# Throwable wheeled reconnaissance robot

## Who needs it, and why
Police and rescue teams need to see and hear inside a room, a stairwell or a wreck before anyone goes in. One person carries the robot, throws it in and drives it by radio.

## What it does
- Sends sound and day and night video, ahead and behind
- Looks ahead from 80° up to 80° down
- Points at objects with one visible and one infrared laser, 1 mW each at most
- Turns on the spot, and drives whichever way up it lands
- Carries a 1 kg payload while driving; the payload is off when the robot is thrown

## Targets
- Volume: 200 a year
- Size: at most 260 x 220 x 125 mm, to fit a pouch
- Mass without payload: at most 1.85 kg
- Speed: 5 km/h
- Slope: 25° with payload
- Ground clearance: at least 25 mm, either way up
- Fall: 5 m on to concrete in any attitude, and still drives
- Running time: 1.5 h on a charge, at an average draw of 20 W
- Radio reach: 100 m in the open
- Sealing: IP65

## What it must mate with
- Payloads clamp to a MIL-STD-1913 profile: 21.2 mm wide, with slots 5.23 mm wide and 3 mm deep at 10.01 mm pitch. A payload's centre of mass lies up to 50 mm above the profile.
- Payload plug: M8 x 1 to IEC 61076-2-104, four pins
- Charger plug: same series, three pins. The robot is charged without being opened, and neither plug may fit the other's socket.

## Left open
Layout, drive, materials, processes and suppliers.

---

## What a 5 m fall does

I calculate with 2.09 kg, the sum of the pieces. The fall brings 2.09 · 9.81 · 5 = 102.5 J.

- **On two wheels:** 51 J a tyre. If the force rises evenly over 17.5 mm of crush, it peaks at 2 · 51 / 0.0175 = 5.8 kN.
- **Flat on four:** about 4.1 kN a tyre, but 16.4 kN in all. Everything inside sees about 800 g.
- **On its side:** 51 J on each of two wheel ends. Over 14 mm that peaks at 7.3 kN; I take 7.4.
- **Slanted, on a tread's edge:** taken as 4.4 kN at 45°.

So the wheels must be the outermost parts, and soft. With 110 mm wheels, nothing hard may lie more than 55 − 17.5 = 37.5 mm from an axle toward the ground.

## Choices that set the layout

| Choice | Option | Verdict |
|---|---|---|
| Running gear | Two 125 mm wheels and a tail | On a 25° descent a payload tips it forward unless weight lies well behind the axle, and that weight then drags on the tail |
| | Four 125 mm wheels, 135 mm apart | Fits the pouch, but needs 43% more tyre section on the same hub |
| | Four 110 mm wheels, 120 mm apart | Chosen |
| Motors | One per wheel | Adds 2 · 127 = 254 g of motors |
| | One per side, with a belt to the front | Chosen |
| View | Fixed fisheye | Spreads its pixels over 160° |
| | Tilting camera | Chosen |
| Axle bearings | Thin ball bearings, 15 mm bore | Stand about 1 kN; the landing puts 8 kN on one |
| | PTFE composite bushes | Chosen |

The hull is 75 mm wide, with a drive case on each side. Its tail is rounded at 35.5 mm about the rear axle. The nose is tighter: the lamp's screw heads and the tilted camera frame reach 37.2 mm from the front axle.

## Tyres and domes as crush zones

From tread to rim there are 55 − 31 = 24 mm. Cells 20 mm deep lie under the 13 ribs, open to the outside so that mould cores can form them. Each wheel ends in a soft dome, whose tube and ten ribs have 13.6 mm before the dome meets the wheel cap; its 2.4 mm wall gives the last 0.4 mm. From there the load passes through hub, axle collar and bush flange into the drive case, at the front by way of the bushes' sleeve.

## Two motors astride the rear axle

Two 68 mm motors end to end would need 136 mm. They therefore lie across the hull one behind the other, each 16 mm from the rear axle. A 17:23 gear pair joins motor and axle, so the motor shaft carries no wheel load.

With payload the robot weighs 30.3 N.

| Per side | Torque |
|---|---|
| 25° slope with 0.1 rolling resistance: 15.6 N · 0.055 / 2 | 0.43 N m |
| Turning on the level, friction 0.7: 0.7 · 30.3 · 0.060 / 0.125 · 0.055 | 0.56 N m |
| Turning on the slope | about 0.94 N m |
| Drive, rated (0.41 · 23/17, less gear loss) | 0.54 N m |
| Drive, peak | 1.0 N m |

Climbing is continuous duty. Turning uses the peak, so turns on a slope must be short.

The controller ramps every start over 1 s. A ramp of 0.4 s keeps a payload from rearing the robot on the level, but not uphill with a high payload. With the payload mid-rail and the robot's own centre mid-wheelbase, the robot rears there at about 2.2 m/s², so reaching 1.4 m/s must take at least 0.65 s. Over 1 s it takes 1.4 m/s². With the payload over the rearmost slot it rears at about 1.3 m/s², so the ramp must be lengthened to at least 1.1 s, and further if the robot's own centre proves to lie behind mid-wheelbase.

## Clutches that slip before the gears and belts suffer

A wheel that lands turning would shock the gearhead, which stands 1.2 N m. The axle gear is therefore pinched between two phenolic washers with 380 N. At 5.7 mm mean radius and friction 0.3 it slips at 2 · 0.3 · 380 · 0.0057 = 1.3 N m. The gearhead then sees 1.3 · 17/23 = 0.96 N m.

The front pulley is pinched with 220 N and slips at 0.75 N m. On a 9.55 mm pitch radius the belt pulls 79 N of its 120 N. These springs have only 0.45 mm of travel, so a shim sets each front clutch on the bench.

Gears and clutches share a chamber. The teeth get a dry film, since grease would reach the friction faces.

## Bearings inside the wheel's hollow

The bosses reach into the wheels, so the tread's middle lies only 3.5 mm outboard of the outer bush's middle. At 5.8 kN the outer bush carries 5.8 · 11.7 / 8.2 = 8.3 kN of 17. The slanted landing is worst for the inner bush: about 7.3 kN of 10, after the collar's edge has taken its share.

The front bushes sit 0.6 mm off centre in a sleeve. Turning it tightens the belt, and a set screw locks it.

## A camera that gives way

The head turns on two pivots in a bay, driven directly by a 0.3 N m servo. A tolerance ring on the drive pivot slips at 0.25 N m, above the 0.2 N m drive peak and below what the servo's gears stand. A rib stops the head at 93° either way. The camera's lead leaves through the other pivot, which is hollow.

## Power, radio and leads

Three 18650 cells give 10.8 · 3.3 = 35.6 Wh, or 1.8 h at 20 W. Two cells would give 1.2 h. The pack lies in rubber in a sump of the bottom cover.

The hull is metal, so both antennas stand on the deck under plastic covers. Motor heat passes through milled saddles into the finned deck.

Each lead has its own plug on the main board, reached from the open belly; the rear lamps' wires share the rear camera's. A clip keeps the rear motor's leads off the gears. The battery's leads have a loop, so the cover can be lowered before they are unplugged.

## How 200 sets a year are made

| Pieces | Material | Process and what it asks |
|---|---|---|
| Hull, bottom cover, drive cases | Aluminium 7075-T6 | Milled, hard anodised; hull pockets open to the belly, 3.2 mm corners |
| Axles, sleeves, hubs, caps, pulleys | Aluminium 7075-T6 | Turned; all but the caps are then milled or broached |
| Camera head, frames, rail, motor clamps | Aluminium 6061-T6 | Milled |
| Pinions, axle gears | 16MnCr5 | Hobbed, case hardened |
| Pivots, clutch plates | Stainless 303 | Turned, broached where driven |
| Thrust washers, pulley flanges | Stainless 304 | Laser cut |
| Tyres, domes | TPU | Injection moulded, the tyre over its hub; draft on ribs and cells |
| Battery cradles | EPDM | Moulded |
| Battery strap | Aluminium 5052-H32 | Laser cut, bent |
| Laser bezel | Aluminium 6061-T6 | Laser cut |
| Antenna covers; pivot bushes | PC; acetal | Turned |
| Windows, friction washers, gaskets, pads | PC, phenolic laminate, foam, silicone | Cut from sheet |
| Boards | FR4 | Assembled |

Only the soft parts need moulds, at 800 tyres, 800 domes and 400 cradles a year. Motors, servo, axle bushes, seals, belts, springs, cameras, rear lamps, lasers, radio, battery, sockets and vents are bought.

## Building and opening it

1. Fit the camera head and its pivots, then servo, vents, lamp, lasers, rear camera with its two lamps, sockets and antennas.
2. Slide in the motors from the sides, clamp them, fit the main board and plug in the leads.
3. Build each drive case on the bench, tighten its belt, shim its front clutch and try both clutches. Screw it on as one unit.
4. Strap the battery into the cover, plug it in and close the belly.
5. Add the rail and wheels. A wheel comes off after its dome and one screw; the clutches stay sealed in.

## Check against the brief

The model has none of the changes named below yet: it still has the walls that bring 2.09 kg, and the present tyres, domes, hubs, axles, bushes, cases, motors, antennas, nose and cells.

| Target | Verdict |
|---|---|
| 260 x 220 x 125 mm | Met: 230 x 197 x 110 mm |
| 1.85 kg | **Missed:** 2.09 kg (hull 1,208 g, wheels 834 g, camera 49 g). 240 g must go, first from the walls of hull, cover and drive cases, worked out anew for the landings |
| 200 a year | Met: no process needs more |
| 5 km/h | To be tested: the motors are wound for the pack's nominal 10.8 V, which gives 330 · 17/23 · π · 0.11 · 0.06 = 5.1 km/h. Below about 10.7 V the pack may no longer bring 5 km/h; if the test shows that, they need a faster winding, with torque and current worked out anew. Wound for 12 V they would reach only 5.1 · 10.8 / 12 = 4.6 km/h. Their current limit is 3.2 · 12 / 10.8 = 3.56 A, too near the 3.6 A that a DRV8871 stands, so each has a DRV8874, which stands 6 A |
| 25° with 1 kg | To be tested for grip and uphill starts; the torque suffices, 0.43 of 0.54 N m |
| 25 mm clearance | Met: 33 mm upright, 31.6 mm inverted under the rail, and about 1 mm less when the wheels rest between two ribs |
| Turns on the spot | Met within peak torque on the level: 0.56 of 1.0 N m. On the slope 0.94 is too close to call and must be tested. It drives either way up, and topples off its side, as the domes' 38 mm radius is less than the 98.5 mm height of its centre |
| 5 m, any attitude | **Missed** on one wheel alone, which would take all 102.5 J: 2 · 102.5 / 0.0175 = 11.7 kN. That asks for a tyre twice as stiff, which raises the 800 g of a flat landing to about 1,130 g, and a heavier hub, axle, bushes and case; is it worth the shock and the weight to the buyer? **Missed** too on one dome alone: 2 · 102.5 / 0.014 = 14.6 kN. That asks for a longer dome, for which the width leaves 11.5 mm a side, and stronger parts behind it. Other attitudes to be tested |
| 1.5 h | To be tested: 1.8 h calculated at 20 W, and 35.6 / 20.5 = 1.7 h if the rear lamps' 0.5 W comes on top |
| 100 m radio | To be tested; inverted, the antennas face the ground and reach is less; if it falls under 100 m, one of them must move to the belly |
| View ±80° | Met: ±90° |
| Video both ways, sound, night view | To be tested; two cameras and a microphone are fitted. The infrared lamp in the nose lights only ahead, so two infrared LEDs sit in the tail under the rear camera, which sees infrared too. They draw 5 · 0.1 = 0.5 W and give 2 · 70 / 2² = 35 mW/m² at 2 m; how far the camera sees by that is part of the test |
| Lasers | Infrared met: 0.7 of 1 mW. Red not shown: its nominal 1 mW leaves no room for spread, so each module must be measured and set to 1 mW at most |
| IP65 | To be tested: cover gasket squeezed from 1.5 to 1 mm |
| Rail and plugs | Met: standard profile, 21.2 mm wide, slots 5.23 x 3 mm at 10.01 mm; three- and four-pin sockets do not interchange, and the charger's is in the deck, so the robot stays closed |

Two weak spots remain in the landings. The nose clears the ground by only 0.3 mm at full tyre crush; if drops show more crush, the lamp's screw heads must be sunk and the camera frame thinned. And the bought electronics must prove themselves at 800 g.

The battery sees the same 800 g, and a damaged cell can catch fire. Before release, robots with charged packs must be dropped from 5 m, then watched in a place safe from fire, at rest and on charge; if a cell suffers, cells that stand the shock must replace these, with at least 1.5 · 20 / 10.8 = 2.8 Ah.

design.py (build123d, millimetres) builds the pieces and their assembly, and ends with product, the parts list, where each made piece names the folder of its shop programs. Its other words: bodies: what moves as one, the first standing still; joins: how the copies of a body hold; joints: a tree, each at 0 in the pose drawn; couples: gears, screws, belts and cables; rolls: how it runs on the floor; cables: drawn only; order: each copy with the way it comes from, and how far; show: about six seconds of the product at work; along: threaded on before the wire is fixed; carries: the load of its use; yearly: how many are made in a year; spec: the ratings, loads, sizes and flows of such a product; drives: what moves each axis; tools: tool points with their payload. Part 1 of 3:

FILE: design.py
"""Throwable four-wheeled reconnaissance robot. It faces -y; left is -x."""

import math
from collections import namedtuple

from build123d import *


# ---------------------------------------------------------------- skeleton
WHEEL_R = 55
WHEELBASE = 120
WHEEL_TURN, DOME_TURN = 13, 33
TILT_X, TILT_Y = -6.5, -20  # middle of the camera head; hull sizes count z from the axles

# ---------------------------------------------------------------- hull
SIDE, FRONT, BELLY, DECK = 37.5, -31, -16, 15
TAIL_R = 35.5  # the tail is rounded about the rear axle: at any pitch it lies 19.5 inside the tyres, which crush by 17.5
BACK = WHEELBASE + TAIL_R
BLANK_BACK = BACK + 2  # before the tail is rounded
HULL_CORNER, HULL_EDGE, LEAD_IN = 1.5, 1, 0.4
FIN_COUNT, FIN_PITCH, FIN_T, FIN_H, FIN_FROM, FIN_TO = 18, 4, 1.5, 3, 4, 132
BROW_W, BROW_L, BROW_DEEP = 12, 4, 2  # notch in the deck's front edge, over the lamp
BAY_HALF, BAY_BACK, CHEEK = 12.8, -2, 4
STOP_W, STOP_Y = 2, -6  # a rib in the bay's left corner stops the head at 93 degrees either way
WALL, ROOF, POCKET_R = 30.2, 12.5, 3.2  # inside of the hull
ROOM_FRONT, ROOM_BACK, WAIST, LEDGE, LASER_WALL, SERVO_WALL = -25.3, 147.5, 25.7, 22.7, 29.8, 29.2
NEST_FROM, NEST_TO = 13.1, 86.5  # the battery's room
MOTOR_WALL, MOTOR_FROM, MOTOR_TO, WAY_WALL = 32.5, 95.5, 142.5, 27.5
SADDLE_X, SADDLE_W = 19.5, 8
SERVO_SEAT, BOARD_SEAT, DRIVER_SEAT = 4, 8.4, 9.55
BAY_LEFT, BAY_RIGHT = TILT_X - BAY_HALF - CHEEK, TILT_X + BAY_HALF + CHEEK
SADDLE_IN, SADDLE_OUT = SADDLE_X - SADDLE_W / 2, SADDLE_X + SADDLE_W / 2
POCKETS = [  # from the belly: x0, x1, y0, y1, floor
    (-LASER_WALL, BAY_LEFT, ROOM_FRONT, 2, ROOF),  # leads of lasers and camera
    (BAY_RIGHT, SERVO_WALL, ROOM_FRONT, 3.5, SERVO_SEAT),  # servo
    (BAY_RIGHT, SERVO_WALL, ROOM_FRONT, -6, ROOF),
    (BAY_RIGHT, WAIST, -6, 24, SERVO_SEAT),
    (-WAIST, WAIST, 1, 24, SERVO_SEAT),
    (-WAIST, 9, 1, 17, ROOF),
    (-WAIST, WAIST, 7.3, 24, BOARD_SEAT),  # battery and board
    (-WALL, WALL, NEST_FROM, NEST_TO, BOARD_SEAT),
    (-LEDGE, LEDGE, 7.3, 83, DRIVER_SEAT),  # the bar that is left between the next two cools the motor drivers
    (-LEDGE, LEDGE, 7.3, 42.5, ROOF),
    (-LEDGE, LEDGE, 58, 83, ROOF),
    (-WALL, WALL, 25, 38, ROOF),  # between the board's screws
    (-WALL, WALL, 67, 83, ROOF),
    (-WAY_WALL, WAY_WALL, 78, 91, BOARD_SEAT),
    (-WAY_WALL, WAY_WALL, 78, 101, 0),
    (-MOTOR_WALL, MOTOR_WALL, MOTOR_FROM, MOTOR_TO, 0),  # motors
    (-SADDLE_OUT, SADDLE_OUT, WHEELBASE, ROOM_BACK, 0),
    (-SADDLE_IN, SADDLE_IN, 78, ROOM_BACK, BOARD_SEAT),  # the bar that is left between the next two takes switch and sockets
    (-SADDLE_IN, SADDLE_IN, 93, 112, ROOF),
    (-SADDLE_IN, SADDLE_IN, 128, ROOM_BACK, ROOF),
    *[(*sorted((s * a, s * b)), y0, y1, ROOF) for s in (-1, 1) for a, b, y0, y1 in  # ways for the leads, outside the saddles
      ((21, WAY_WALL, 74, 101), (SADDLE_OUT, MOTOR_WALL, MOTOR_FROM, MOTOR_TO))],
]
LEAD_WAY = (-24.4, 1.4), (-22.3, 4.7)  # middle and end of the slanted way from the left pocket
RECESS_X, RECESS_R, WINDOW_R = 34, 13.6, 11.2  # seat of a drive case and the window for its gears
POST_D, POST_SOCKET_D, POST_Y = 6, 6.5, (40, 80)
RELIEFS, RELIEF_H, RELIEF_R, RELIEF_DEEP = [(13, 34.5), (45.5, 74.5)], 22, 4.1, 2.2  # in the seat's floor, one ahead of the posts and one between them
AXLE_HOLE_D, AXLE_HOLE_X = 19, 25.5  # room for the front clutch
ANTENNAS, ANTENNA_D, ANTENNA_SUNK, ANTENNA_H, ANTENNA_WALL = [(-31.5, 143), (31.5, 143)], 7, 1, 7.2, 1
CHIP_W, CHIP_H = 3, 4  # the antenna's chip stands wholly above the deck
COAX_WAYS, COAX_D, COAX_DEEP = [(-30.4, 142), (30.4, 142)], 3.2, 5
PANEL_X, WELL_D, WELL_DEEP = 11, 12, 3.5  # switch and sockets lie in a well of the deck, between the motors
PAYLOAD_X, SWITCH_X, CHARGE_X = -PANEL_X, 0, PANEL_X
PANEL_Z = DECK - WELL_DEEP
PANEL_D, PANEL_PITCH, PANEL_L = 8, 0.5, 7.5  # M8 x 0.5 panel thread
PLUG_D, PLUG_DEEP, INSERT_D = 8, 7, 5.4  # a socket's room for an M8 x 1 plug to IEC 61076-2-104
PANEL_SOCKET_H, SWITCH_H = 7.5, 6  # the sockets' rims guard the button

# ---------------------------------------------------------------- rail: MIL-STD-1913
RAIL_W, RAIL_NECK, RAIL_H, RAIL_LAND, RAIL_TOP_BEVEL = 21.2, 15.7, 9.4, 0.5, 2.4
SLOT_W, SLOT_DEEP, SLOT_PITCH, SLOT_COUNT = 5.23, 3, 10.01, 6
RAIL_Y, RAIL_L, RAIL_SUNK, RAIL_ROOM, RAIL_ROOM_L = 68, 72, 1, 17, 82
RAIL_FOOT, RAIL_BORE_D, RAIL_BOSS_D, RAIL_BOSS_Z = 4, 8, 9, 4.8  # the screws' heads stay under the slots' floor
RAIL_SEATS = [(RAIL_NECK + 0.2, RAIL_L + 5, 2.1), (2 * RAIL_ROOM - 2, RAIL_L - 6, 2.1)]  # for its ends, and for a clamp's jaws
NUT_ROOM, NUT_ROOM_DEEP = (58, RAIL_L - 6, 2.1), 2  # the fins are low where a clamp's nut turns
RAIL_SCREWS = [-2 * SLOT_PITCH, 2 * SLOT_PITCH]

# ---------------------------------------------------------------- cover, battery and board
SPONGE_T, COVER_GAP = 1.5, 1
COVER_T, COVER_BACK, LAND_L, LAND_IN, LAND_R = 2.5, 150.4, 6, 1, 1.9
COVER_TOP = BELLY - COVER_GAP
SUMP_DEEP, SUMP_T, COVER_RELIEF, COVER_RELIEF_DEEP = 3, 2, (62, 42, POCKET_R), 1  # the battery lies in a sump; the cover is thinner under the motors
PACK_W, PACK_H, PACK_L = 56, 18.8, 68
NEST_W, NEST_L, PACK_Y = 2 * WALL, NEST_TO - NEST_FROM, (NEST_FROM + NEST_TO) / 2
CRADLE_T, CRADLE_PLAY, CRADLE_EDGE = 2, 0.2, 1  # two rubber shells wrap the pack, so that no metal touches it
BEAD_X, BEAD_W, BEAD_H = (PACK_W - PACK_H) / 2, 3, 0.3  # strap and sump squeeze these, over and under the outer cells
LEAD_SLOT, LEAD_SLOT_AT = (8, 10, 2), (8.5, 18)
NEST_Z = COVER_TOP - SUMP_DEEP
PACK_Z = NEST_Z + CRADLE_T + PACK_H / 2
STRAP_W, STRAP_T, STRAP_R, STRAP_Z, STRAP_WINDOW = 48, 1.5, 1.5, -12, (26, 48, 4)
FOOT_L, FOOT_GAP, FOOT_GAP_H, FOOT_HOLE_AT = 11, 24, 3.5, 7.7  # leads pass between the feet
STRAP_H = PACK_Z + PACK_H / 2 + CRADLE_T - STRAP_Z
STRAP_SCREWS = [(x * (STRAP_W + FOOT_GAP) / 4, s * (NEST_L / 2 + FOOT_HOLE_AT)) for s in (-1, 1) for x in (-1, 1)]
BLOCK_L, BLOCK_WALL, BLOCK_R = FOOT_L + 0.5, 2, 5.1
BOARD_T, BOARD_HALF, BOARD_HOLE_D, BOARD_BOSS_D = 1.2, 28.6, 2.7, 10
BOARD_BOSS_AT = (0, RAIL_Y + RAIL_SCREWS[0])  # the rail's front boss passes
BOARD_FACE = BOARD_SEAT - BOARD_T  # parts and sockets face the belly
BOARD_EDGE = [(23, 8), (25.2, 10.2), (25.2, 14.5), (BOARD_HALF, 17.9), (BOARD_HALF, 81.5), (BOARD_HALF - 1, 82.5)]
BOARD_OUTLINE = BOARD_EDGE + [(-x, y) for x, y in reversed(BOARD_EDGE)]
BOARD_HOLES = [(x, y) for y in (21, 42, 63) for x in (-25.3, 25.3)]
SOCKETS = {"red laser": (-20.5, 10.8), "infrared laser": (-14.7, 10.8), "microphone": (-8.9, 10.8), "front camera": (-2.7, 10.8), "lamp": (6, 15.5), "servo": (14, 15.5),
           "battery": (0, 73), "left antenna": (-10, 65), "right antenna": (10, 65),
           "right motor": (-21.5, 71), "rear camera": (-14.3, 71), "switch": (14.9, 71), "left motor": (21.5, 71),
           "right encoder": (-21.5, 78.8), "payload": (-12.2, 78.8), "charger": (11, 78.8), "left encoder": (21.5, 78.8)}  # one for each lead
DRIVERS, DRIVER_PAD = [(-17.6, 53), (17.6, 53)], 6  # vias lead their heat through the board
MODULES, MODULE_W, MODULE_L, MODULE_T = [(-11.3, 28), (11.3, 28)], 20, 19, 3  # video and radio, soldered flat on the deck side
THERMAL_T = 1.5

# ---------------------------------------------------------------- drive train
MODULE, PINION_TEETH, GEAR_TEETH, BACKLASH = 0.8, 17, 23, 0.08
GEAR_CENTRES, GEAR_RATIO = MODULE * (PINION_TEETH + GEAR_TEETH) / 2, GEAR_TEETH / PINION_TEETH
MOTOR_Y = {-1: WHEELBASE - GEAR_CENTRES, 1: WHEELBASE + GEAR_CENTRES}
MOTOR_D, GEARHEAD_L, CAN_L, ENCODER_D, ENCODER_L, MOTOR_SHAFT_D, MOTOR_FLAT = 22, 26, 34, 10, 8, 4, 3.5  # 68 long; the encoder reaches into the far drive case
MOTOR_L = GEARHEAD_L + CAN_L
MOTOR_FACE = MOTOR_L / 2
PINION_X, PINION_W, PINION_PLAY = MOTOR_FACE + 0.3, 4.4, 0.06
CLAMP_GAP, CLAMP_BACK = 0.5, -13.5  # one screw draws a clamp up between the two motors, and wedges them into their saddles
LIP_W, LIP_T, LIP_Z, LIP_PLAY, TONGUE_Z = 9, 1.8, -9.4, 0.1, -11.2  # the clamps' lips catch both ends of each motor
LIP_X, CLAMP_END = MOTOR_FACE + LIP_PLAY - SADDLE_X, GEAR_CENTRES + LIP_W / 2
CLIP_T, CLIP_W, CLIP_REACH, CLIP_D = 0.8, 8, 6.5, 3  # a P-clip keeps the rear motor's leads off the left gears
BELT_PITCH, BELT_W, BELT_BACK, BELT_LAND, BELT_TOOTH = 5, 6, 0.57, 0.43, [(0.89, 1.2), (1.32, 0)]  # T5 to DIN 7721, for 120 N
PULLEY_TEETH, PULLEY_W, GROOVE_D, GROOVE_AT, GROOVE_FLANK, TOOTH_TIP_R = 12, 6.5, 2.1, 8.2, 25, 0.5
PITCH_R = PULLEY_TEETH * BELT_PITCH / (2 * math.pi)
FLANGE_D, FLANGE_T = 20.8, 0.8
# Two slip clutches a side, each of two dry friction washers. The axle gear is pinched with 380 N and slips at 1.3 N m, which guards the gearhead.
# The front pulley is pinched with 220 N and shimmed to slip at 0.75 N m, so that the belt pulls 79 N at most, whichever wheel lands first.
CLUTCH_D, CLUTCH_PLATE_T, CLUTCH_HUB_D, CLUTCH_HUB_L, FRICTION_T = 14, 1, 9.4, 2, 0.5
DISC_D, DISC_BORE_D, DISC_T, REAR_DISCS, REAR_STACK_H, FRONT_DISCS, FRONT_STACK_H = 16, 8.2, 0.6, 4, 3, 3, 2.7  # DIN 2093 B, each 1.05 high when free
GEAR_X, GEAR_W, GEAR_RECESS_D, GEAR_RECESS = 30.6, 4, 14.4, 1.3  # places along an axle count from the middle of the hull; the clutch plate lies in the recess
FLANGE_X = GEAR_X + GEAR_W + FRICTION_T
PULLEY_X, PULLEY_L = FLANGE_X + FLANGE_T, PULLEY_W + FLANGE_T
STACK_X = PULLEY_X + PULLEY_L
THRUST_X, THRUST_D, THRUST_T, END_FLOAT = STACK_X + REAR_STACK_H, 19, 1, 0.1
FRONT_FLANGE_X, FRONT_PULLEY_L = FLANGE_X - FRICTION_T, THRUST_X - FRICTION_T - PULLEY_X
SHOULDER_X = THRUST_X + THRUST_T
# Flanged composite bushes in H7, 12 x 14 x 7 for 10 kN and 15 x 17 x 9 for 17 kN; the journals are f7 once they are anodised.
INNER_JOURNAL_D, INNER_BEARING_L, OUTER_JOURNAL_D, OUTER_BEARING_L, JOURNAL_PLAY, BEARING_WALL, BEARING_FLANGE = 12, 7, 15, 9, 0.06, 1, 4
INNER_SEAT_D, OUTER_SEAT_D = INNER_JOURNAL_D + 2 * BEARING_WALL, OUTER_JOURNAL_D + 2 * BEARING_WALL
JOURNAL_X, COLLAR_X, COLLAR_D, COLLAR_END, COLLAR_ROOT = 54.8, 63.6, 20, 68.3, 0.5  # the collar passes a side landing to the outer bush's flange
INNER_SEAT_X, OUTER_SEAT_X = SHOULDER_X + END_FLOAT + BEARING_WALL, COLLAR_X - END_FLOAT - BEARING_WALL
SEAT_STEP_X = INNER_SEAT_X + INNER_BEARING_L - BEARING_WALL
SEAL_D, SEAL_W = 26, 4
AXLE_D, AXLE_FLATS, AXLE_END, AXLE_PLAY, DRIVE_HOLE_R, CUT_PLAY = 8, 6, 77.2, 0.04, 1.1, 0.25
PULLEY_HOLE = (AXLE_D + AXLE_PLAY, AXLE_FLATS + 2 * AXLE_PLAY)  # the rear pulley slides on the flats, and passes the springs' force to the clutch
HEX_AF, HEX_D, HEX_PLAY, HEX_LEAD_IN = 15, 17, 0.08, 0.8  # the wheel's seat
SHIM_BORE_D, SHIM_D, SHIM_T = 4, 8, 0.5  # DIN 988, picked from 0 to 1 on the bench; a thicker one eases the front clutch
FRONT_WASHER_X = FRONT_FLANGE_X - FRONT_STACK_H
FRONT_AXLE_X = FRONT_WASHER_X + SHIM_T  # the end washers seat on the axles, the front one through its shim, so these lengths set the springs
REAR_AXLE_X = GEAR_X + GEAR_RECESS - FRICTION_T - CLUTCH_PLATE_T - CLUTCH_HUB_L
CASE_X, CASE_HALF, CASE_FROM, CASE_CORNER, CASE_EDGE, VENT_ROOM_R = 44, 14.5, -20.5, 3, 0.5, 6.2
GASKET_T, GASKET_GAP = 1, 0.8
SPIGOT_X, SPIGOT_PLAY, SPIGOT_EDGE, CHAMBER_R, CHAMBER_X, ISLAND_D = RECESS_X + GASKET_GAP, 0.05, 0.3, 11.3, 42.6, 9.6
HOLLOW_D, HOLLOW_X = 16.4, 39  # for the rear motor's pinion on one side and its encoder on the other
BOSS_D, BOSS_END, NECK_D, NECK_FROM, NECK_TO = 28.8, 67.9, 23, 50.5, 60.5  # the rear axle's
PLINTH_L, PLINTH_X = 13, 48  # in the wheel's hollow; it carries the rear boss's loads toward the screws
# The front axle's bushes sit off centre in a sleeve. Turned by its flats, it moves the axle 0.6 either way and tightens the belt; a set screw locks it.
ECCENTRIC, SLEEVE_D, SLEEVE_PLAY, SLEEVE_HEAD_X, SLEEVE_HEAD_D, SLEEVE_FLATS = 0.6, 22.6, 0.03, 61, 30, 28
LOCK_X, LOCK_GROOVE_W, LOCK_GROOVE_D, LOCK_L, LOCK_PAD, LOCK_TURN = 52.5, 3, 21.6, 5, 16.3, -45
SLEEVE_RING_X, SLEEVE_RING_D, SLEEVE_RING_CORD, SLEEVE_RING_W = 58, 21, 1, 1.4
FRONT_BOSS_D = 27.6
CASE_SEAT_X, CASE_BORE_D = 40.8, 6  # under the heads of the two screws inside the belt's loop
EARS, EAR_R = [(-16, 10.3, 42.5), (149.4, 9.9, 41.3)], 3.7  # the pairs of screws at the ends carry the landings: y, z, and x under their heads

# ---------------------------------------------------------------- wheel
TYRE_IN, TYRE_OUT, TYRE_BEVEL, DISH_FROM, DISH_TO, DRAFT = 46, 79, 1.2, 32, 45, 0.6
TRACK = TYRE_IN + TYRE_OUT
RIBS, RIB_H, RIB_TIP, RIB_ROOT, RIB_TIP_R, RIB_ROOT_R = 13, 6, 8.5, 13.5, 1.8, 6
# A tyre takes 51 J, half of a fall from 5 m, in 17.5 mm with 5800 N; its cells are 20 deep.
CELL = [(32, 6), (42.5, 8.4), (47, 3.8), (52, 1.8)]  # half a crush cell under a rib: out, across
CELL_R, CELL_FLOOR = 1.2, 1.8
HOLLOW_R = 35  # the inner sidewall's edge
HUB_R, RIM_IN, RIM_OUT, RIM_T, RIM_BEAD_H, RIM_BEAD_W = 31, 51, 75.5, 1.7, 1.2, 1.5  # the rim is knurled, and its bead holds the tyre sideways
HUB_FACE_R, HUB_BACK_R, WEB_FOOT, WEB_FILLET = 11.5, 16, 58, 2  # a conical web meets the rim under the middle of the tread
DOME_R, DOME_FOOT, DOME_TIP, DOME_T = 31.5, 82, 98.5, 2.4
DOME_SLOTS, DOME_SLOT_W = 10, 5
DOME_RIB_T, DOME_CATCH = 1.6, 0.8
CAP_X = AXLE_END + 0.3  # the hub's face
CAP_D, CAP_NECK_D, CAP_NECK, CAP_LAND, CAP_H, CAP_BORE_D, CAP_FLOOR = 20, 18.2, 2.2, 0.8, 5, 10, 2

# ---------------------------------------------------------------- optics
HEAD_R, HEAD_W, HEAD_FACE = 16, 24, -10.5
FRAME_W, FRAME_T, FRAME_CORNER, FRAME_EDGE, FRAME_OPENING, FRAME_BORE_D, FRAME_FLOOR = 24, 2.5, 1.5, 0.7, 13, 3.2, 1
FRAME_SCREWS, OPENING_R = [(-9.4, 0), (9.4, 0), *[(x, z) for z in (9.4, -9.4) for x in (-3, 3)]], 1.6
PANE_W, PANE_T, PANE_R, PANE_PLAY = 14.4, 1.5, 2.1, 0.1
CAMERA_W, CAMERA_T, CAMERA_DEEP, LENS_D, FOAM_T = 12, 4, 8.4, 7, 4
PANE_SEAT, CAMERA_SEAT = PANE_W + 2 * PANE_PLAY, CAMERA_W + 2 * PANE_PLAY
LEAD_ROOM_H, LEAD_ROOM_DEEP = 8, 16
PIVOT_D, PIVOT_PLAY, PIVOT_FROM, PIVOT_BORE_D, PIVOT_EDGE = 7, 0.04, 6.9, 4.2, 0.3  # the camera's plug passes the bore
PIVOT_L = BAY_HALF + CHEEK - PIVOT_FROM
PIVOT_TIP_D, PIVOT_TIP_L, SLIP_RING_W, SLIP_RING_TIGHT, HEAD_WAY_D = 6, 3.2, 3, 0.08, 4.8  # each tip sits in a tolerance ring; the drive pivot's alone carries the torque, and slips before the servo's gears yield
REBATE_W, REBATE_DEEP, REBATE_FROM = 1.7, 2.5, 67  # its ends, so many degrees from the lens, meet the stop
O_RING_D, O_RING_CORD, O_RING_SEAT_D, O_RING_SEAT = 8, 1.5, 10.8, 1.2  # greased, and held in its seat by its outside
BUSH_D, BUSH_TIGHT, BUSH_FLANGE_D, BUSH_FLANGE_T = 9, 0.08, 13, 0.7
BUSH_L, BUSH_BORE_D = BUSH_FLANGE_T + CHEEK, PIVOT_D + BUSH_TIGHT  # the bore closes as the bush is pressed in
SPLINE_D, SPLINE_ROOT_D, SPLINE_TEETH, SPLINE_L, SPLINE_ROOM = 4, 3.5, 15, 2.6, 4.5  # 15T servo spline
VENT_D, VENT_PITCH, VENT_L, VENT_TAP, VENT_HEAD_D, VENT_HEAD = 10, 1, 3.5, 5, 12, 2.5  # M10 x 1
SERVO_X, SERVO_SCREWS = BAY_RIGHT + 0.3, [(15.5, 3.3), (20.5, 3.3)]
LAMP_X, LAMP_W, LAMP_H, LAMP_T, LAMP_OPENING, LAMP_EDGE = 21.5, 26, 28, 2.5, 20, 0.7
LAMP_CORNER, LAMP_NOTCH_W, LAMP_NOTCH_DEEP = 3, 10, 2
LAMP_SCREWS = [(x, z) for z in (-11, 11) for x in (-9.5, 9.5)]
LED_CIRCLE, LEDS = 6.8, 8
LAMP_PANE_D, LAMP_BOARD_D, LAMP_BOARD_T, LAMP_DEEP, LAMP_LEAD_Z = 22.6, 20.4, 1, 4.7, -6
LAMP_PANE_SEAT_D, LAMP_BOARD_SEAT_D = LAMP_PANE_D + 2 * PANE_PLAY, LAMP_BOARD_D + 2 * PANE_PLAY
LASER_X, LASER_Z, LASER_D, LASER_L, LASER_DEEP = -30.5, 7, 4, 10, 12.5
LASER_PANE_W, LASER_PANE_H, LASER_PANE_T, LASER_SLOT_W, LASER_SLOT_H = 8.4, 23, 1, 6.5, 21
LASER_WELL, LASER_WELL_DEEP = (LASER_SLOT_W, LASER_SLOT_W, PANE_R), 1  # each lens stands in a square recess
LASER_SEAT = (LASER_PANE_W + 2 * PANE_PLAY, LASER_PANE_H + 2 * PANE_PLAY, PANE_R)
BEZEL_X, BEZEL_W, BEZEL_H, BEZEL_T = -28, 15.6, 26, 1.5
BEZEL_SCREWS = [(-23.3, -10), (-23.3, 10)]
MIC_X, MIC_D, MIC_H, MIC_PORT_D, MIC_LEAD_X, MIC_LEAD_D, MIC_LEAD_DEEP = -23.3, 4, 1.7, 1.2, -23.6, 3.4, 9
LEAD_HOLE_D, LAMP_LEAD_DEEP, GLUE_PLAY = 6, 8, 0.05
REAR_PANE_D, REAR_PANE_DEEP, REAR_CAMERA_W, REAR_CAMERA_T, REAR_CAMERA_DEEP = 12.4, 2.2, 8, 4.5, 6.9  # sunk in the tail
REAR_PANE_SEAT_D, REAR_CAMERA_SEAT = REAR_PANE_D + 2 * PANE_PLAY, REAR_CAMERA_W + 2 * PANE_PLAY
REAR_LEAD_D, REAR_LEAD_Z, REAR_LEAD_DEEP = 5, -1.5, 9
REAR_LAMP_X, REAR_LAMP_Z, REAR_LAMP_D, REAR_LAMP_DEEP, REAR_LAMP_WAY_D = 4, -9, 3.8, 6.5, 3.2  # two LEDs under the rear camera, outside its window, so that they don't dazzle it

# ---------------------------------------------------------------- tapped holes
PITCH = {1.6: 0.35, 2: 0.4, 2.5: 0.45, 3: 0.5, 4: 0.7, 5: 0.8}
CLEAR = {1.6: 1.8, 2: 2.4, 2.5: 2.9, 3: 3.4, 4: 4.5, 5: 5.5}
POINT = math.tan(math.radians(20))  # a 140 degree drill's point, per mm of radius
Taps = namedtuple("Taps", "d grip out spots flat", defaults=[False])  # thread, length that the screw takes, the way out, the mouths, flat-bottomed
COVER_SCREWS = [(-33, -26), (33, -22), *[(s * x, y) for x, y in ((30.8, 7.5), (31, 92), (27, 146)) for s in (-1, 1)]]
EAR_SCREW_L = 10
COUNTERSINK_D = 6.8
HULL_TAPS = {
    "cover": Taps(3, 4.5, (0, 0, -1), [(x, y, BELLY) for x, y in COVER_SCREWS]),
    "motor clamps": Taps(4, 6.5, (0, 0, -1), [(s * SADDLE_X, WHEELBASE, 0) for s in (-1, 1)]),
    "board": Taps(2.5, 3.8, (0, 0, -1), [(x, y, BOARD_SEAT) for x, y in BOARD_HOLES]),
    "servo": Taps(2, 3.5, (0, 0, -1), [(x, y, SERVO_SEAT) for x, y in SERVO_SCREWS]),
    "rail": Taps(4, 6, (0, 0, 1), [(0, RAIL_Y + y, DECK - RAIL_SUNK) for y in RAIL_SCREWS], flat=True),
    **{f"{side} posts": Taps(3, 4.7, (s, 0, 0), [(s * SIDE, y, 0) for y in POST_Y]) for s, side in ((-1, "left"), (1, "right"))},
    **{f"{side} {end} ears": Taps(4, EAR_SCREW_L + SIDE - x, (s, 0, 0), [(s * SIDE, y, -z), (s * SIDE, y, z)], flat=True)
       for s, side in ((-1, "left"), (1, "right")) for end, (y, z, x) in zip(("front", "rear"), EARS)},
    "lamp frame and bezel": Taps(2, 3.5, (0, -1, 0), [(LAMP_X + x, FRONT, z) for x, z in LAMP_SCREWS] + [(x, FRONT, z) for x, z in BEZEL_SCREWS]),
}
HEAD_TAPS = Taps(1.6, 3, (0, -1, 0), [(x, HEAD_FACE, z) for x, z in FRAME_SCREWS])
COVER_TAPS = Taps(3, 4.5, (0, 0, 1), [(x, PACK_Y + y, STRAP_Z) for x, y in STRAP_SCREWS])
WHEEL_SCREW_GRIP, END_SCREW_GRIP = 7.7, 7.2

UP = (Align.CENTER, Align.CENTER, Align.MIN)
DOWN = (Align.CENTER, Align.CENTER, Align.MAX)


# ================================================================ features used by several pieces
def facing(at, out, x_dir=None):
    """A place on a face: z points out of it. On upright faces y points up."""
    if x_dir is None:
        x_dir = (1, 0, 0) if out[2] else (-out[1], out[0], 0)
    return Location(Plane(at, x_dir=x_dir, z_dir=out))


def bore(places, d, deep, point=False):
    """Blind holes; a drilled one ends in the drill's point."""
    with Locations(*places):
        Cylinder(d / 2, deep, align=DOWN, mode=Mode.SUBTRACT)
        if point:
            with Locations((0, 0, -deep)):
                Cone(0, d / 2, d / 2 * POINT, align=DOWN, mode=Mode.SUBTRACT)


def lead_in(places, d, size=LEAD_IN):
    """Chamfers the mouths of round holes."""
    with Locations(*places):
        Cone(d / 2, d / 2 + size, size, align=DOWN, mode=Mode.SUBTRACT)


def tap_depths(taps):
    """How deep the thread and its pilot hole go."""
    return taps.grip + 1.5 * PITCH[taps.d], taps.grip + 3.1 * PITCH[taps.d]


def tapped(taps):
    places, (thread, pilot) = [facing(at, taps.out) for at in taps.spots], tap_depths(taps)
    bore(places, taps.d, thread)
    bore(places, taps.d - PITCH[taps.d], pilot, point=not taps.flat)


def recess(place, w, h, r, deep):
    with BuildSketch() as outline:
        RectangleRounded(w, h, r)
    extrude(place * outline.sketch, amount=-deep, mode=Mode.SUBTRACT)


def stadium(y0, y1, r):
    with BuildSketch() as outline:
        with Locations(((y0 + y1) / 2, 0)):
            SlotCenterToCenter(y1 - y0, 2 * r)
    return outline.sketch


def belt_room(end, r, island_d):
    """The room round one side's belt, with two islands for the screws inside its loop."""
    with BuildSketch() as outline:
        add(stadium(0, end, r))
        with Locations(*[(y, 0) for y in POST_Y]):
            Circle(island_d / 2, mode=Mode.SUBTRACT)
    return outline.sketch


def turned(points):
    """Revolves a half section of (radius, z) about z."""
    with BuildSketch(Plane.XZ) as section:
        Polygon(*points, align=None)
    revolve(section.sketch, axis=Axis.Z)


def bearing_seats(at):
    """The stepped bore for an axle's two bushes and its seal."""
    out = lambda z: [Pos(*at, z)]
    bore(out(BOSS_END), INNER_SEAT_D, BOSS_END - CHAMBER_X)
    bore(out(BOSS_END), OUTER_SEAT_D, BOSS_END - SEAT_STEP_X)
    bore(out(BOSS_END), SEAL_D, BOSS_END - OUTER_SEAT_X)
    lead_in(out(BOSS_END), SEAL_D)
    lead_in(out(OUTER_SEAT_X), OUTER_SEAT_D, CASE_EDGE)
    lead_in([facing((*at, INNER_SEAT_X), (0, 0, -1))], INNER_SEAT_D, CASE_EDGE)


def keyed_disc(d, t):
    """A disc of sheet whose hole takes an axle's two flats."""
    with BuildPart() as disc:
        with BuildSketch():
            Circle(d / 2)
            RectangleRounded(AXLE_D + CUT_PLAY, AXLE_FLATS + CUT_PLAY, DRIVE_HOLE_R, mode=Mode.SUBTRACT)
        extrude(amount=t)
    return disc.part


def side_plane(s, x):
    """A plane across the axles: its x is the hull's y, its z points outward on side s."""
    return Plane((s * x, 0, 0), x_dir=(0, 1, 0), z_dir=(s, 0, 0))


def footprint(back):
    """Hull or cover seen from below."""
    with BuildSketch() as plan:
        with Locations((0, (FRONT + back) / 2)):
            RectangleRounded(2 * SIDE, back - FRONT, HULL_CORNER)
    return plan.sketch


def behind_tail():
    """Seen from the side: what lies outside the tail's arc."""
    with BuildSketch() as scrap:
        with Locations((WHEELBASE, 0)):
            Rectangle(2 * TAIL_R, 1.5 * TAIL_R, align=(Align.MIN, Align.CENTER))
            Circle(TAIL_R, mode=Mode.SUBTRACT)
    return scrap.sketch


def reliefs():
    with BuildSketch() as outline:
        for y0, y1 in RELIEFS:
            with Locations(((y0 + y1) / 2, 0)):
                RectangleRounded(y1 - y0, RELIEF_H, RELIEF_R)
    return outline.sketch


def pocket_outline(pockets):
    with BuildSketch() as plan:
        for x0, x1, y0, y1, _ in pockets:
            with Locations(((x0 + x1) / 2, (y0 + y1) / 2)):
                RectangleRounded(x1 - x0, y1 - y0, POCKET_R)
        SlotCenterPoint(*LEAD_WAY, 2 * POCKET_R)
    return plan.sketch


# ================================================================ hull
def rail_seat():
    with BuildSketch() as seat:
        for size in RAIL_SEATS:
            RectangleRounded(*size)
    return seat.sketch


def panel_well():
    return Pos(0, WHEELBASE, DECK + FIN_H) * stadium(-PANEL_X, PANEL_X, WELL_D / 2)


def make_hull():
    with BuildPart() as hull:
        extrude(Pos(0, 0, BELLY) * footprint(BLANK_BACK), amount=DECK - BELLY)
        chamfer(hull.edges().filter_by(Plane.XY), HULL_EDGE)
        extrude(side_plane(1, 0) * behind_tail(), amount=SIDE, both=True, mode=Mode.SUBTRACT)
        with Locations((TILT_X, BAY_BACK, 0)):  # camera bay
            Box(2 * BAY_HALF, 50, 50, align=(Align.CENTER, Align.MAX, Align.CENTER), mode=Mode.SUBTRACT)
        with Locations((TILT_X - BAY_HALF, STOP_Y, BELLY)):
            Box(STOP_W, BAY_BACK - STOP_Y, DECK - BELLY, align=Align.MIN)
        with BuildSketch(Plane.XY.offset(DECK)):  # cooling fins, cleared round the rail
            with Locations((0, (FIN_FROM + FIN_TO) / 2)):
                with GridLocations(FIN_PITCH, 0, FIN_COUNT, 1):
                    Rectangle(FIN_T, FIN_TO - FIN_FROM)
            with Locations((0, RAIL_Y)):
                Rectangle(2 * RAIL_ROOM, RAIL_ROOM_L, mode=Mode.SUBTRACT)
        extrude(amount=FIN_H)
        recess(Pos(0, RAIL_Y, DECK + FIN_H), *NUT_ROOM, NUT_ROOM_DEEP)
        extrude(Pos(0, RAIL_Y, DECK) * rail_seat(), amount=-RAIL_SUNK, mode=Mode.SUBTRACT)
        recess(Pos(LAMP_X, FRONT, DECK), BROW_W, 2 * BROW_L, PANE_R, BROW_DEEP)
        for floor in sorted({p[4] for p in POCKETS}):
            extrude(Pos(0, 0, BELLY) * pocket_outline([p for p in POCKETS if p[4] >= floor]), amount=floor - BELLY, mode=Mode.SUBTRACT)
        with Locations(*[(0, RAIL_Y + y, ROOF) for y in RAIL_SCREWS]):
            Cylinder(RAIL_BOSS_D / 2, ROOF - RAIL_BOSS_Z, align=DOWN)
        for s in (-1, 1):
            extrude(side_plane(s, SIDE) * belt_room(MOTOR_Y[1], RECESS_R, POST_D), amount=RECESS_X - SIDE, mode=Mode.SUBTRACT)  # seat of the drive case
            floor = side_plane(s, RECESS_X)
            extrude(floor * stadium(MOTOR_Y[-1], MOTOR_Y[1], WINDOW_R), amount=SADDLE_OUT - RECESS_X, mode=Mode.SUBTRACT)  # window for motors and gears
            extrude(floor * reliefs(), amount=-RELIEF_DEEP, mode=Mode.SUBTRACT)
            bore([Location(floor)], AXLE_HOLE_D, RECESS_X - AXLE_HOLE_X)
        bore([facing((SADDLE_OUT + 2, y, 0), (1, 0, 0)) for y in MOTOR_Y.values()], MOTOR_D, 2 * SADDLE_OUT + 4)  # saddles
        bore([facing((SIDE, TILT_Y, 0), (1, 0, 0))], BUSH_D, 2 * SIDE)  # pivot bushes, in line; the vents close the outer holes
        bore([facing((s * SIDE, TILT_Y, 0), (s, 0, 0)) for s in (-1, 1)], VENT_D, VENT_TAP)
        bore([facing((LAMP_X, FRONT, 0), (0, -1, 0))], LAMP_PANE_SEAT_D, PANE_T)
        bore([facing((LAMP_X, FRONT, 0), (0, -1, 0))], LAMP_BOARD_SEAT_D, LAMP_DEEP)
        bore([facing((LAMP_X, FRONT, LAMP_LEAD_Z), (0, -1, 0))], LEAD_HOLE_D, LAMP_LEAD_DEEP)
        recess(facing((LASER_X, FRONT, 0), (0, -1, 0)), *LASER_SEAT, LASER_PANE_T)
        for z in (-LASER_Z, LASER_Z):
            mouth = facing((LASER_X, FRONT, z), (0, -1, 0))
            recess(mouth, *LASER_WELL, LASER_PANE_T + LASER_WELL_DEEP)
            bore([mouth], LASER_D + GLUE_PLAY, LASER_DEEP, point=True)
            lead_in([mouth * Pos(0, 0, -LASER_PANE_T - LASER_WELL_DEEP)], LASER_D + GLUE_PLAY)
        bore([facing((MIC_X, FRONT, 0), (0, -1, 0))], MIC_D + GLUE_PLAY, MIC_H)
        bore([facing((MIC_LEAD_X, FRONT, 0), (0, -1, 0))], MIC_LEAD_D, MIC_LEAD_DEEP)
        bore([facing((0, BACK, 0), (0, 1, 0))], REAR_PANE_SEAT_D, REAR_PANE_DEEP)
        recess(facing((0, BACK, 0), (0, 1, 0)), REAR_CAMERA_SEAT, REAR_CAMERA_SEAT, PANE_R, REAR_CAMERA_DEEP)
        bore([facing((0, BACK, REAR_LEAD_Z), (0, 1, 0))], REAR_LEAD_D, REAR_LEAD_DEEP)
        rear_lamps = [facing((s * REAR_LAMP_X, BACK, REAR_LAMP_Z), (0, 1, 0)) for s in (-1, 1)]
        bore(rear_lamps, REAR_LAMP_D + GLUE_PLAY, REAR_LAMP_DEEP)
        bore(rear_lamps, REAR_LAMP_WAY_D, REAR_LEAD_DEEP)
        extrude(panel_well(), amount=-FIN_H - WELL_DEEP, mode=Mode.SUBTRACT)
        bore([Pos(x, WHEELBASE, PANEL_Z) for x in (PAYLOAD_X, SWITCH_X, CHARGE_X)], PANEL_D, PANEL_L)
        bore([Pos(x, y, DECK) for x, y in ANTENNAS], ANTENNA_D, ANTENNA_SUNK)
        bore([Pos(x, y, DECK) for x, y in COAX_WAYS], COAX_D, COAX_DEEP, point=True)
        for taps in HULL_TAPS.values():
            tapped(taps)
    return hull.part


def cover_outline():
    with BuildSketch() as outline:
        add(footprint(COVER_BACK))
        with Locations((TILT_X, FRONT)):
            RectangleRounded(2 * BAY_HALF, 2 * (BAY_BACK - FRONT), PANE_R, mode=Mode.SUBTRACT)
    return outline.sketch


def sump(wall=0):
    with BuildSketch() as outline:
        with Locations((0, PACK_Y)):
            RectangleRounded(NEST_W + 2 * wall, NEST_L + 2 * wall, POCKET_R + wall)
    return outline.sketch


def battery_blocks():
    """They back the cradle's ends and take the strap's feet."""
    with BuildSketch() as blocks:
        with Locations((0, NEST_FROM - BLOCK_L / 2), (0, NEST_TO + BLOCK_L / 2)):
            RectangleRounded(STRAP_W, BLOCK_L, LAND_R)
        with Locations((0, NEST_FROM - BLOCK_WALL - BLOCK_L), (0, NEST_TO + BLOCK_WALL + BLOCK_L)):
            RectangleRounded(FOOT_GAP, 2 * BLOCK_L, BLOCK_R, mode=Mode.SUBTRACT)
    return blocks.sketch


def cover_lands(play=0, run_out=0):
    """The screws draw them against the hull, outside the line of the seal; their height sets the gasket's squeeze."""
    with BuildSketch() as lands:
        for x, y in COVER_SCREWS:
            inner, outer = abs(x) - LAND_IN, SIDE - HULL_EDGE + run_out
            front, back = y - LAND_L / 2 - run_out * (y < FRONT + LAND_L), y + LAND_L / 2
            if y > MOTOR_TO:  # in the rear corners the seal passes before them
                front, back = y - LAND_IN, COVER_BACK - HULL_EDGE + run_out
            with Locations((math.copysign((inner + outer) / 2, x), (front + back) / 2)):
                RectangleRounded(outer - inner + 2 * play, back - front + 2 * play, LAND_R + play)
    return lands.sketch


def make_bottom_cover():
    inside = Pos(0, 0, COVER_TOP)
    with BuildPart() as cover:
        extrude(inside * footprint(COVER_BACK), amount=-COVER_T)
        chamfer(cover.edges().group_by(Axis.Z)[0], HULL_EDGE)
        extrude(inside * cover_outline(), amount=-COVER_T, mode=Mode.INTERSECT)
        extrude(inside * sump(SUMP_T), amount=-SUMP_DEEP - SUMP_T)
        chamfer(cover.edges().group_by(Axis.Z)[0], HULL_EDGE)
        extrude(inside * sump(), amount=-SUMP_DEEP, mode=Mode.SUBTRACT)
        recess(inside * Pos(0, WHEELBASE), *COVER_RELIEF, COVER_RELIEF_DEEP)
        for plan, top in ((battery_blocks(), STRAP_Z), (cover_lands(), BELLY)):
            extrude(inside * plan, amount=top - COVER_TOP)
        tapped(COVER_TAPS)
        with Locations(*[facing((x, y, COVER_TOP - COVER_T), (0, 0, -1)) for x, y in COVER_SCREWS]):
            CounterSinkHole(CLEAR[3] / 2, COUNTERSINK_D / 2, COVER_T + COVER_GAP, 90)
    return cover.part


def make_cover_gasket():
    with BuildPart() as gasket:
        with BuildSketch():
            add(footprint(COVER_BACK + HULL_EDGE))
            offset(amount=-HULL_EDGE)
            with Locations((TILT_X, BAY_BACK)):
                Rectangle(2 * BAY_HALF, 50, align=(Align.CENTER, Align.MAX), mode=Mode.SUBTRACT)
            add(pocket_outline(POCKETS), mode=Mode.SUBTRACT)
            add(cover_lands(0.1, run_out=5), mode=Mode.SUBTRACT)
            with Locations(*COVER_SCREWS):
                Circle(1.55, mode=Mode.SUBTRACT)
        extrude(amount=SPONGE_T)
    return gasket.part


def rail_section():
    bevel, land = (RAIL_W - RAIL_NECK) / 2, RAIL_H - RAIL_TOP_BEVEL
    half = [(RAIL_NECK / 2, 0), (RAIL_NECK / 2, land - RAIL_LAND - bevel), (RAIL_W / 2, land - RAIL_LAND), (RAIL_W / 2, land), (RAIL_W / 2 - RAIL_TOP_BEVEL, RAIL_H)]
    return half + [(-x, z) for x, z in reversed(half)]


def make_rail():
    with BuildPart() as rail:
        with BuildSketch(Plane.XZ):
            Polygon(*rail_section(), align=None)
        extrude(amount=RAIL_L / 2, both=True)
        with Locations((0, 0, RAIL_H)):
            with GridLocations(0, SLOT_PITCH, 1, SLOT_COUNT):
                Box(2 * RAIL_W, SLOT_W, SLOT_DEEP, align=DOWN, mode=Mode.SUBTRACT)
        with Locations(*[(0, y, RAIL_H) for y in RAIL_SCREWS]):
            CounterBoreHole(CLEAR[4] / 2, RAIL_BORE_D / 2, RAIL_H - RAIL_FOOT)
    return rail.part


def antenna_cover_profile():
    r = ANTENNA_D / 2 - GLUE_PLAY
    return [(r - 0.3, 0), (r, 0.3), (r, ANTENNA_H - 0.8), (r - 0.8, ANTENNA_H)]


def make_antenna_cover():
    with BuildPart() as cover:
        turned([(0, 0), *antenna_cover_profile(), (0, ANTENNA_H)])
        Cylinder(ANTENNA_D / 2 - ANTENNA_WALL, ANTENNA_H - ANTENNA_WALL, align=UP, mode=Mode.SUBTRACT)
    return cover.part


def make_battery_strap():
    a, bend = NEST_L / 2, STRAP_R + STRAP_T
    with BuildPart() as strap:
        with BuildSketch(Plane.YZ) as section:
            half = [(a, STRAP_H), (a, 0), (a + FOOT_L, 0), (a + FOOT_L, STRAP_T), (a + STRAP_T, STRAP_T), (a + STRAP_T, STRAP_H + STRAP_T)]
            Polygon(*half, *[(-y, z) for y, z in reversed(half)], align=None)
            for k, r in ((0, STRAP_R), (1, bend), (4, STRAP_R), (5, bend)):
                fillet([v for v in section.vertices() if math.dist((abs(v.X), v.Y), half[k]) < 0.01], r)
        extrude(amount=STRAP_W / 2, both=True)
        Box(FOOT_GAP, 2 * (a + FOOT_L), FOOT_GAP_H, align=UP, mode=Mode.SUBTRACT)
        recess(Pos(0, 0, STRAP_H + STRAP_T), *STRAP_WINDOW, STRAP_T)
        bore([Pos(x, y, STRAP_T) for x, y in STRAP_SCREWS], CLEAR[3], STRAP_T)
    return strap.part


def pad(w, h, t, hole=0, r=2):
    with BuildPart() as sheet:
        with BuildSketch():
            RectangleRounded(w, h, r)
            if hole:
                Circle(hole / 2, mode=Mode.SUBTRACT)
        extrude(amount=t)
    return sheet.part


def pack_section():
    with BuildSketch(Plane.XZ) as section:
        SlotOverall(PACK_W, PACK_H)
    return section.sketch


def make_battery_cradle():
    """One of two like shells; the pack's middle lies on z = 0."""
    back = -PACK_H / 2 - CRADLE_T
    with BuildPart() as shell:
        with BuildSketch(Plane.XY.offset(back)):
            RectangleRounded(NEST_W - 2 * CRADLE_PLAY, NEST_L - 2 * CRADLE_PLAY, POCKET_R)
        extrude(amount=-back - CRADLE_PLAY)
        chamfer(shell.edges().group_by(Axis.Z)[0], CRADLE_EDGE)
        with Locations((-BEAD_X, 0, back), (BEAD_X, 0, back)):
            Box(BEAD_W, PACK_L, BEAD_H, align=DOWN)
        extrude(pack_section(), amount=PACK_L / 2, both=True, mode=Mode.SUBTRACT)
        recess(Pos(-LEAD_SLOT_AT[0], LEAD_SLOT_AT[1]), *LEAD_SLOT, -back)
    return shell.part


def make_module_pad():
    return pad(MODULE_W - 2, MODULE_L - 2, THERMAL_T)


def make_driver_pad():
    return pad(DRIVER_PAD, DRIVER_PAD, THERMAL_T, r=0.5)


def make_main_board():
    with BuildPart() as board:
        with BuildSketch():
            Polygon(*BOARD_OUTLINE, align=None)
            with Locations(*BOARD_HOLES):
                Circle(BOARD_HOLE_D / 2, mode=Mode.SUBTRACT)
            with Locations(BOARD_BOSS_AT):
                Circle(BOARD_BOSS_D / 2, mode=Mode.SUBTRACT)
        extrude(amount=BOARD_T)
    return board.part


# ================================================================ drive train; z runs outward along an axle
def case_outline():
    with BuildSketch() as outline:
        with Locations(((CASE_FROM + BLANK_BACK) / 2, 0)):
            RectangleRounded(BLANK_BACK - CASE_FROM, 2 * CASE_HALF, CASE_CORNER)
        add(behind_tail(), mode=Mode.SUBTRACT)
    return outline.sketch


def front_boss():
    """Round, with a pad for the set screw."""
    r = FRONT_BOSS_D / 2
    side = r * math.sqrt(0.5)
    with BuildSketch() as outline:
        with Locations(Pos(0, ECCENTRIC) * Rot(0, 0, LOCK_TURN)):
            Circle(r)
            Polygon((side, -side), (LOCK_PAD, LOCK_PAD - 2 * side), (LOCK_PAD, 2 * side - LOCK_PAD), (side, side), align=None)
    return outline.sketch


def on_lock(r):
    """A place on the set screw's axis, so far from the sleeve's."""
    return Pos(0, ECCENTRIC, LOCK_X) * Rot(0, 0, LOCK_TURN) * facing((r, 0, 0), (1, 0, 0))


def ear_rooms(y, z):
    """The corners that are lowered for a pair of end screws."""
    size = 4 * EAR_R
    with BuildSketch() as rooms:
        with Locations(*[(y + math.copysign(EAR_R, y), s * (z + EAR_R)) for s in (-1, 1)]):
            RectangleRounded(size, size, EAR_R)
    return rooms.sketch

def make_drive_case():
    with BuildPart() as case:
        extrude(Pos(0, 0, SIDE) * case_outline(), amount=CASE_X - SIDE)
        extrude(Pos(0, 0, SPIGOT_X) * stadium(0, MOTOR_Y[1], RECESS_R - SPIGOT_PLAY), amount=SIDE - SPIGOT_X)
        chamfer(case.edges().group_by(Axis.Z)[0], SPIGOT_EDGE)
        extrude(Pos(0, 0, CASE_X) * front_boss(), amount=SLEEVE_HEAD_X - CASE_X)  # bearing bosses, which reach into the wheels
        extrude(Pos(0, 0, CASE_X) * stadium(WHEELBASE, WHEELBASE + PLINTH_L, BOSS_D / 2), amount=PLINTH_X - CASE_X)
        for d, z0, z1 in ((BOSS_D, PLINTH_X, NECK_FROM), (NECK_D, NECK_FROM, NECK_TO), (BOSS_D, NECK_TO, BOSS_END)):
            with Locations((WHEELBASE, 0, z0)):
                Cylinder(d / 2, z1 - z0, align=UP)
        extrude(Pos(0, 0, SPIGOT_X) * belt_room(WHEELBASE, CHAMBER_R, ISLAND_D), amount=CHAMBER_X - SPIGOT_X, mode=Mode.SUBTRACT)
        bore([facing((MOTOR_Y[1], 0, SPIGOT_X), (0, 0, -1))], HOLLOW_D, HOLLOW_X - SPIGOT_X)
        bore([facing((y, 0, SPIGOT_X), (0, 0, -1)) for y in POST_Y], POST_SOCKET_D, SIDE - SPIGOT_X)
        bore([Pos(TILT_Y, 0, CASE_X)], 2 * VENT_ROOM_R, CASE_X - SIDE)  # the vent breathes and unscrews with the case in place
        bore([Pos(0, ECCENTRIC, SLEEVE_HEAD_X)], SLEEVE_D, SLEEVE_HEAD_X - CHAMBER_X + CASE_EDGE)
        lead_in([Pos(0, ECCENTRIC, SLEEVE_HEAD_X)], SLEEVE_D, CASE_EDGE)
        bore([on_lock(LOCK_PAD)], 3, LOCK_PAD)
        bore([facing((WHEELBASE, 0, CHAMBER_X), (0, 0, -1))], 2 * CHAMBER_R, INNER_SEAT_X - CHAMBER_X)
        bearing_seats((WHEELBASE, 0))
        with Locations(*[(y, 0, CASE_X) for y in POST_Y]):
            CounterBoreHole(CLEAR[3] / 2, CASE_BORE_D / 2, CASE_X - CASE_SEAT_X, CASE_X - SIDE)
        for y, z, seat in EARS:
            extrude(Pos(0, 0, seat) * ear_rooms(y, z), amount=PLINTH_X - seat, mode=Mode.SUBTRACT)
            bore([Pos(y, s * z, seat) for s in (-1, 1)], CLEAR[4], seat - SIDE)
    return case.part


def sleeve_profile():
    """From the inner end to the head's face, without the grooves."""
    r, head = (SLEEVE_D - SLEEVE_PLAY) / 2, SLEEVE_HEAD_D / 2
    return [(r - CASE_EDGE, INNER_SEAT_X), (r, INNER_SEAT_X + CASE_EDGE), (r, SLEEVE_HEAD_X), (head, SLEEVE_HEAD_X), (head, BOSS_END)]


def make_eccentric_sleeve():
    with BuildPart() as sleeve:
        turned([(0, INNER_SEAT_X), *sleeve_profile(), (0, BOSS_END)])
        for z, width, d in ((LOCK_X, LOCK_GROOVE_W, LOCK_GROOVE_D), (SLEEVE_RING_X, SLEEVE_RING_W, SLEEVE_RING_D)):
            add(Pos(0, 0, z - width / 2) * ring(d, SLEEVE_HEAD_D, width), mode=Mode.SUBTRACT)
        with Locations(*[(s * (SLEEVE_FLATS / 2 + 1), 0, SLEEVE_HEAD_X) for s in (-1, 1)]):
            Box(2, SLEEVE_HEAD_D, BOSS_END - SLEEVE_HEAD_X, align=UP, mode=Mode.SUBTRACT)
        bearing_seats((0, -ECCENTRIC))
    return sleeve.part


def make_case_gasket():
    with BuildPart() as gasket:
        with BuildSketch():
            add(stadium(0, MOTOR_Y[1], RECESS_R - 0.2))
            add(stadium(MOTOR_Y[-1], MOTOR_Y[1], CHAMBER_R), mode=Mode.SUBTRACT)
            Circle(CHAMBER_R, mode=Mode.SUBTRACT)
            add(reliefs(), mode=Mode.SUBTRACT)
            with Locations(*[(y, 0) for y in POST_Y]):
                Circle(POST_D / 2 + 0.2, mode=Mode.SUBTRACT)
        extrude(amount=GASKET_T)
    return gasket.part


def axle_profile(start):
    """Radius and z from the inner end, at start, to the wheel's end"""
    r, c, seat, edge, lead = AXLE_D / 2, COLLAR_D / 2, HEX_D / 2, 0.3, 0.8
    inner, outer = (INNER_JOURNAL_D - JOURNAL_PLAY) / 2, (OUTER_JOURNAL_D - JOURNAL_PLAY) / 2
    return [(r - edge, start), (r, start + edge), (r, SHOULDER_X), (inner - edge, SHOULDER_X), (inner, SHOULDER_X + lead), (inner, JOURNAL_X - edge),
            (inner + edge, JOURNAL_X), (outer - edge, JOURNAL_X), (outer, JOURNAL_X + lead), (outer, COLLAR_X - COLLAR_ROOT), (outer + COLLAR_ROOT, COLLAR_X),
            (c - edge, COLLAR_X), (c, COLLAR_X + lead), (c, COLLAR_END - edge), (c - edge, COLLAR_END), (seat, COLLAR_END), (seat, AXLE_END - HEX_LEAD_IN),
            (seat - HEX_LEAD_IN, AXLE_END)]


def hexagon(across):
    with BuildSketch() as outline:
        RegularPolygon(across / 2, 6, major_radius=False)
    return outline.sketch


def axle_taps(start):
    return [Taps(4, END_SCREW_GRIP, (0, 0, -1), [(0, 0, start)]), Taps(5, WHEEL_SCREW_GRIP, (0, 0, 1), [(0, 0, AXLE_END)])]


def axle(start):
    with BuildPart() as shaft:
        turned([(0, start), *axle_profile(start), (0, AXLE_END)])
        with Locations(*[(0, s * (AXLE_FLATS / 2 + 1), start) for s in (-1, 1)]):
            Box(AXLE_D, 2, SHOULDER_X - start, align=UP, mode=Mode.SUBTRACT)
        with BuildSketch(Plane.XY.offset(COLLAR_END)):
            Circle(COLLAR_D / 2)
            add(hexagon(HEX_AF), mode=Mode.SUBTRACT)
        extrude(amount=AXLE_END - COLLAR_END, mode=Mode.SUBTRACT)
        for taps in axle_taps(start):
            tapped(taps)
    return shaft.part


def make_front_axle():
    return axle(FRONT_AXLE_X)


def make_rear_axle():
    return axle(REAR_AXLE_X)


def ring(inner_d, outer_d, t):
    with BuildPart() as part:
        Cylinder(outer_d / 2, t, align=UP)
        Hole(inner_d / 2)
    return part.part


def make_thrust_washer():
    return keyed_disc(THRUST_D, THRUST_T)


def make_friction_washer():
    return ring(AXLE_D + CUT_PLAY, CLUTCH_D, FRICTION_T)


def make_clutch_plate():
    """Its hub is still on the flats while the disc springs are slack."""
    with BuildPart() as plate:
        Cylinder(CLUTCH_HUB_D / 2, CLUTCH_HUB_L, align=UP)
        with Locations((0, 0, CLUTCH_HUB_L)):
            Cylinder(CLUTCH_D / 2, CLUTCH_PLATE_T, align=UP)
        with BuildSketch():
            Circle((AXLE_D + 2 * AXLE_PLAY) / 2)
            Rectangle(CLUTCH_D, AXLE_FLATS + 2 * AXLE_PLAY, mode=Mode.INTERSECT)
        extrude(amount=CLUTCH_HUB_L + CLUTCH_PLATE_T, mode=Mode.SUBTRACT)
    return plate.part


def pulley_grooves():
    return [(GROOVE_AT * math.cos(a), GROOVE_AT * math.sin(a)) for k in range(PULLEY_TEETH) for a in [2 * math.pi * (k + 0.5) / PULLEY_TEETH]]


def pulley_teeth():
    r, flank = GROOVE_D / 2, math.radians(GROOVE_FLANK)
    low = (-r * math.sin(flank), r * math.cos(flank))
    high = (low[0] + GROOVE_D * math.cos(flank), low[1] + GROOVE_D * math.sin(flank))
    with BuildSketch() as teeth:
        Circle(PITCH_R - BELT_LAND)
        with PolarLocations(GROOVE_AT, PULLEY_TEETH, start_angle=180 / PULLEY_TEETH):  # straight flanks and a round root
            Circle(r, mode=Mode.SUBTRACT)
            Polygon((low[0], -low[1]), (high[0], -high[1]), high, low, align=None, mode=Mode.SUBTRACT)
        fillet([v for v in teeth.vertices() if abs(v.Y) > 0.01 and math.hypot(v.X, v.Y) > PITCH_R - BELT_LAND - 0.001], TOOTH_TIP_R)
    return teeth.sketch


def flanged_teeth():
    extrude(pulley_teeth(), amount=PULLEY_W)
    with Locations((0, 0, PULLEY_W)):
        Cylinder(FLANGE_D / 2, FLANGE_T, align=UP)


def make_pulley():
    with BuildPart() as pulley:
        flanged_teeth()
        with BuildSketch():
            RectangleRounded(*PULLEY_HOLE, DRIVE_HOLE_R)
        extrude(amount=PULLEY_L, mode=Mode.SUBTRACT)
    return pulley.part


def make_front_pulley():
    """Its bore is round: the friction washers carry its torque."""
    with BuildPart() as pulley:
        flanged_teeth()
        Cylinder(CLUTCH_D / 2, FRONT_PULLEY_L, align=UP)
        Hole((AXLE_D + AXLE_PLAY) / 2)
    return pulley.part


def make_pulley_flange():
    return keyed_disc(FLANGE_D, FLANGE_T)
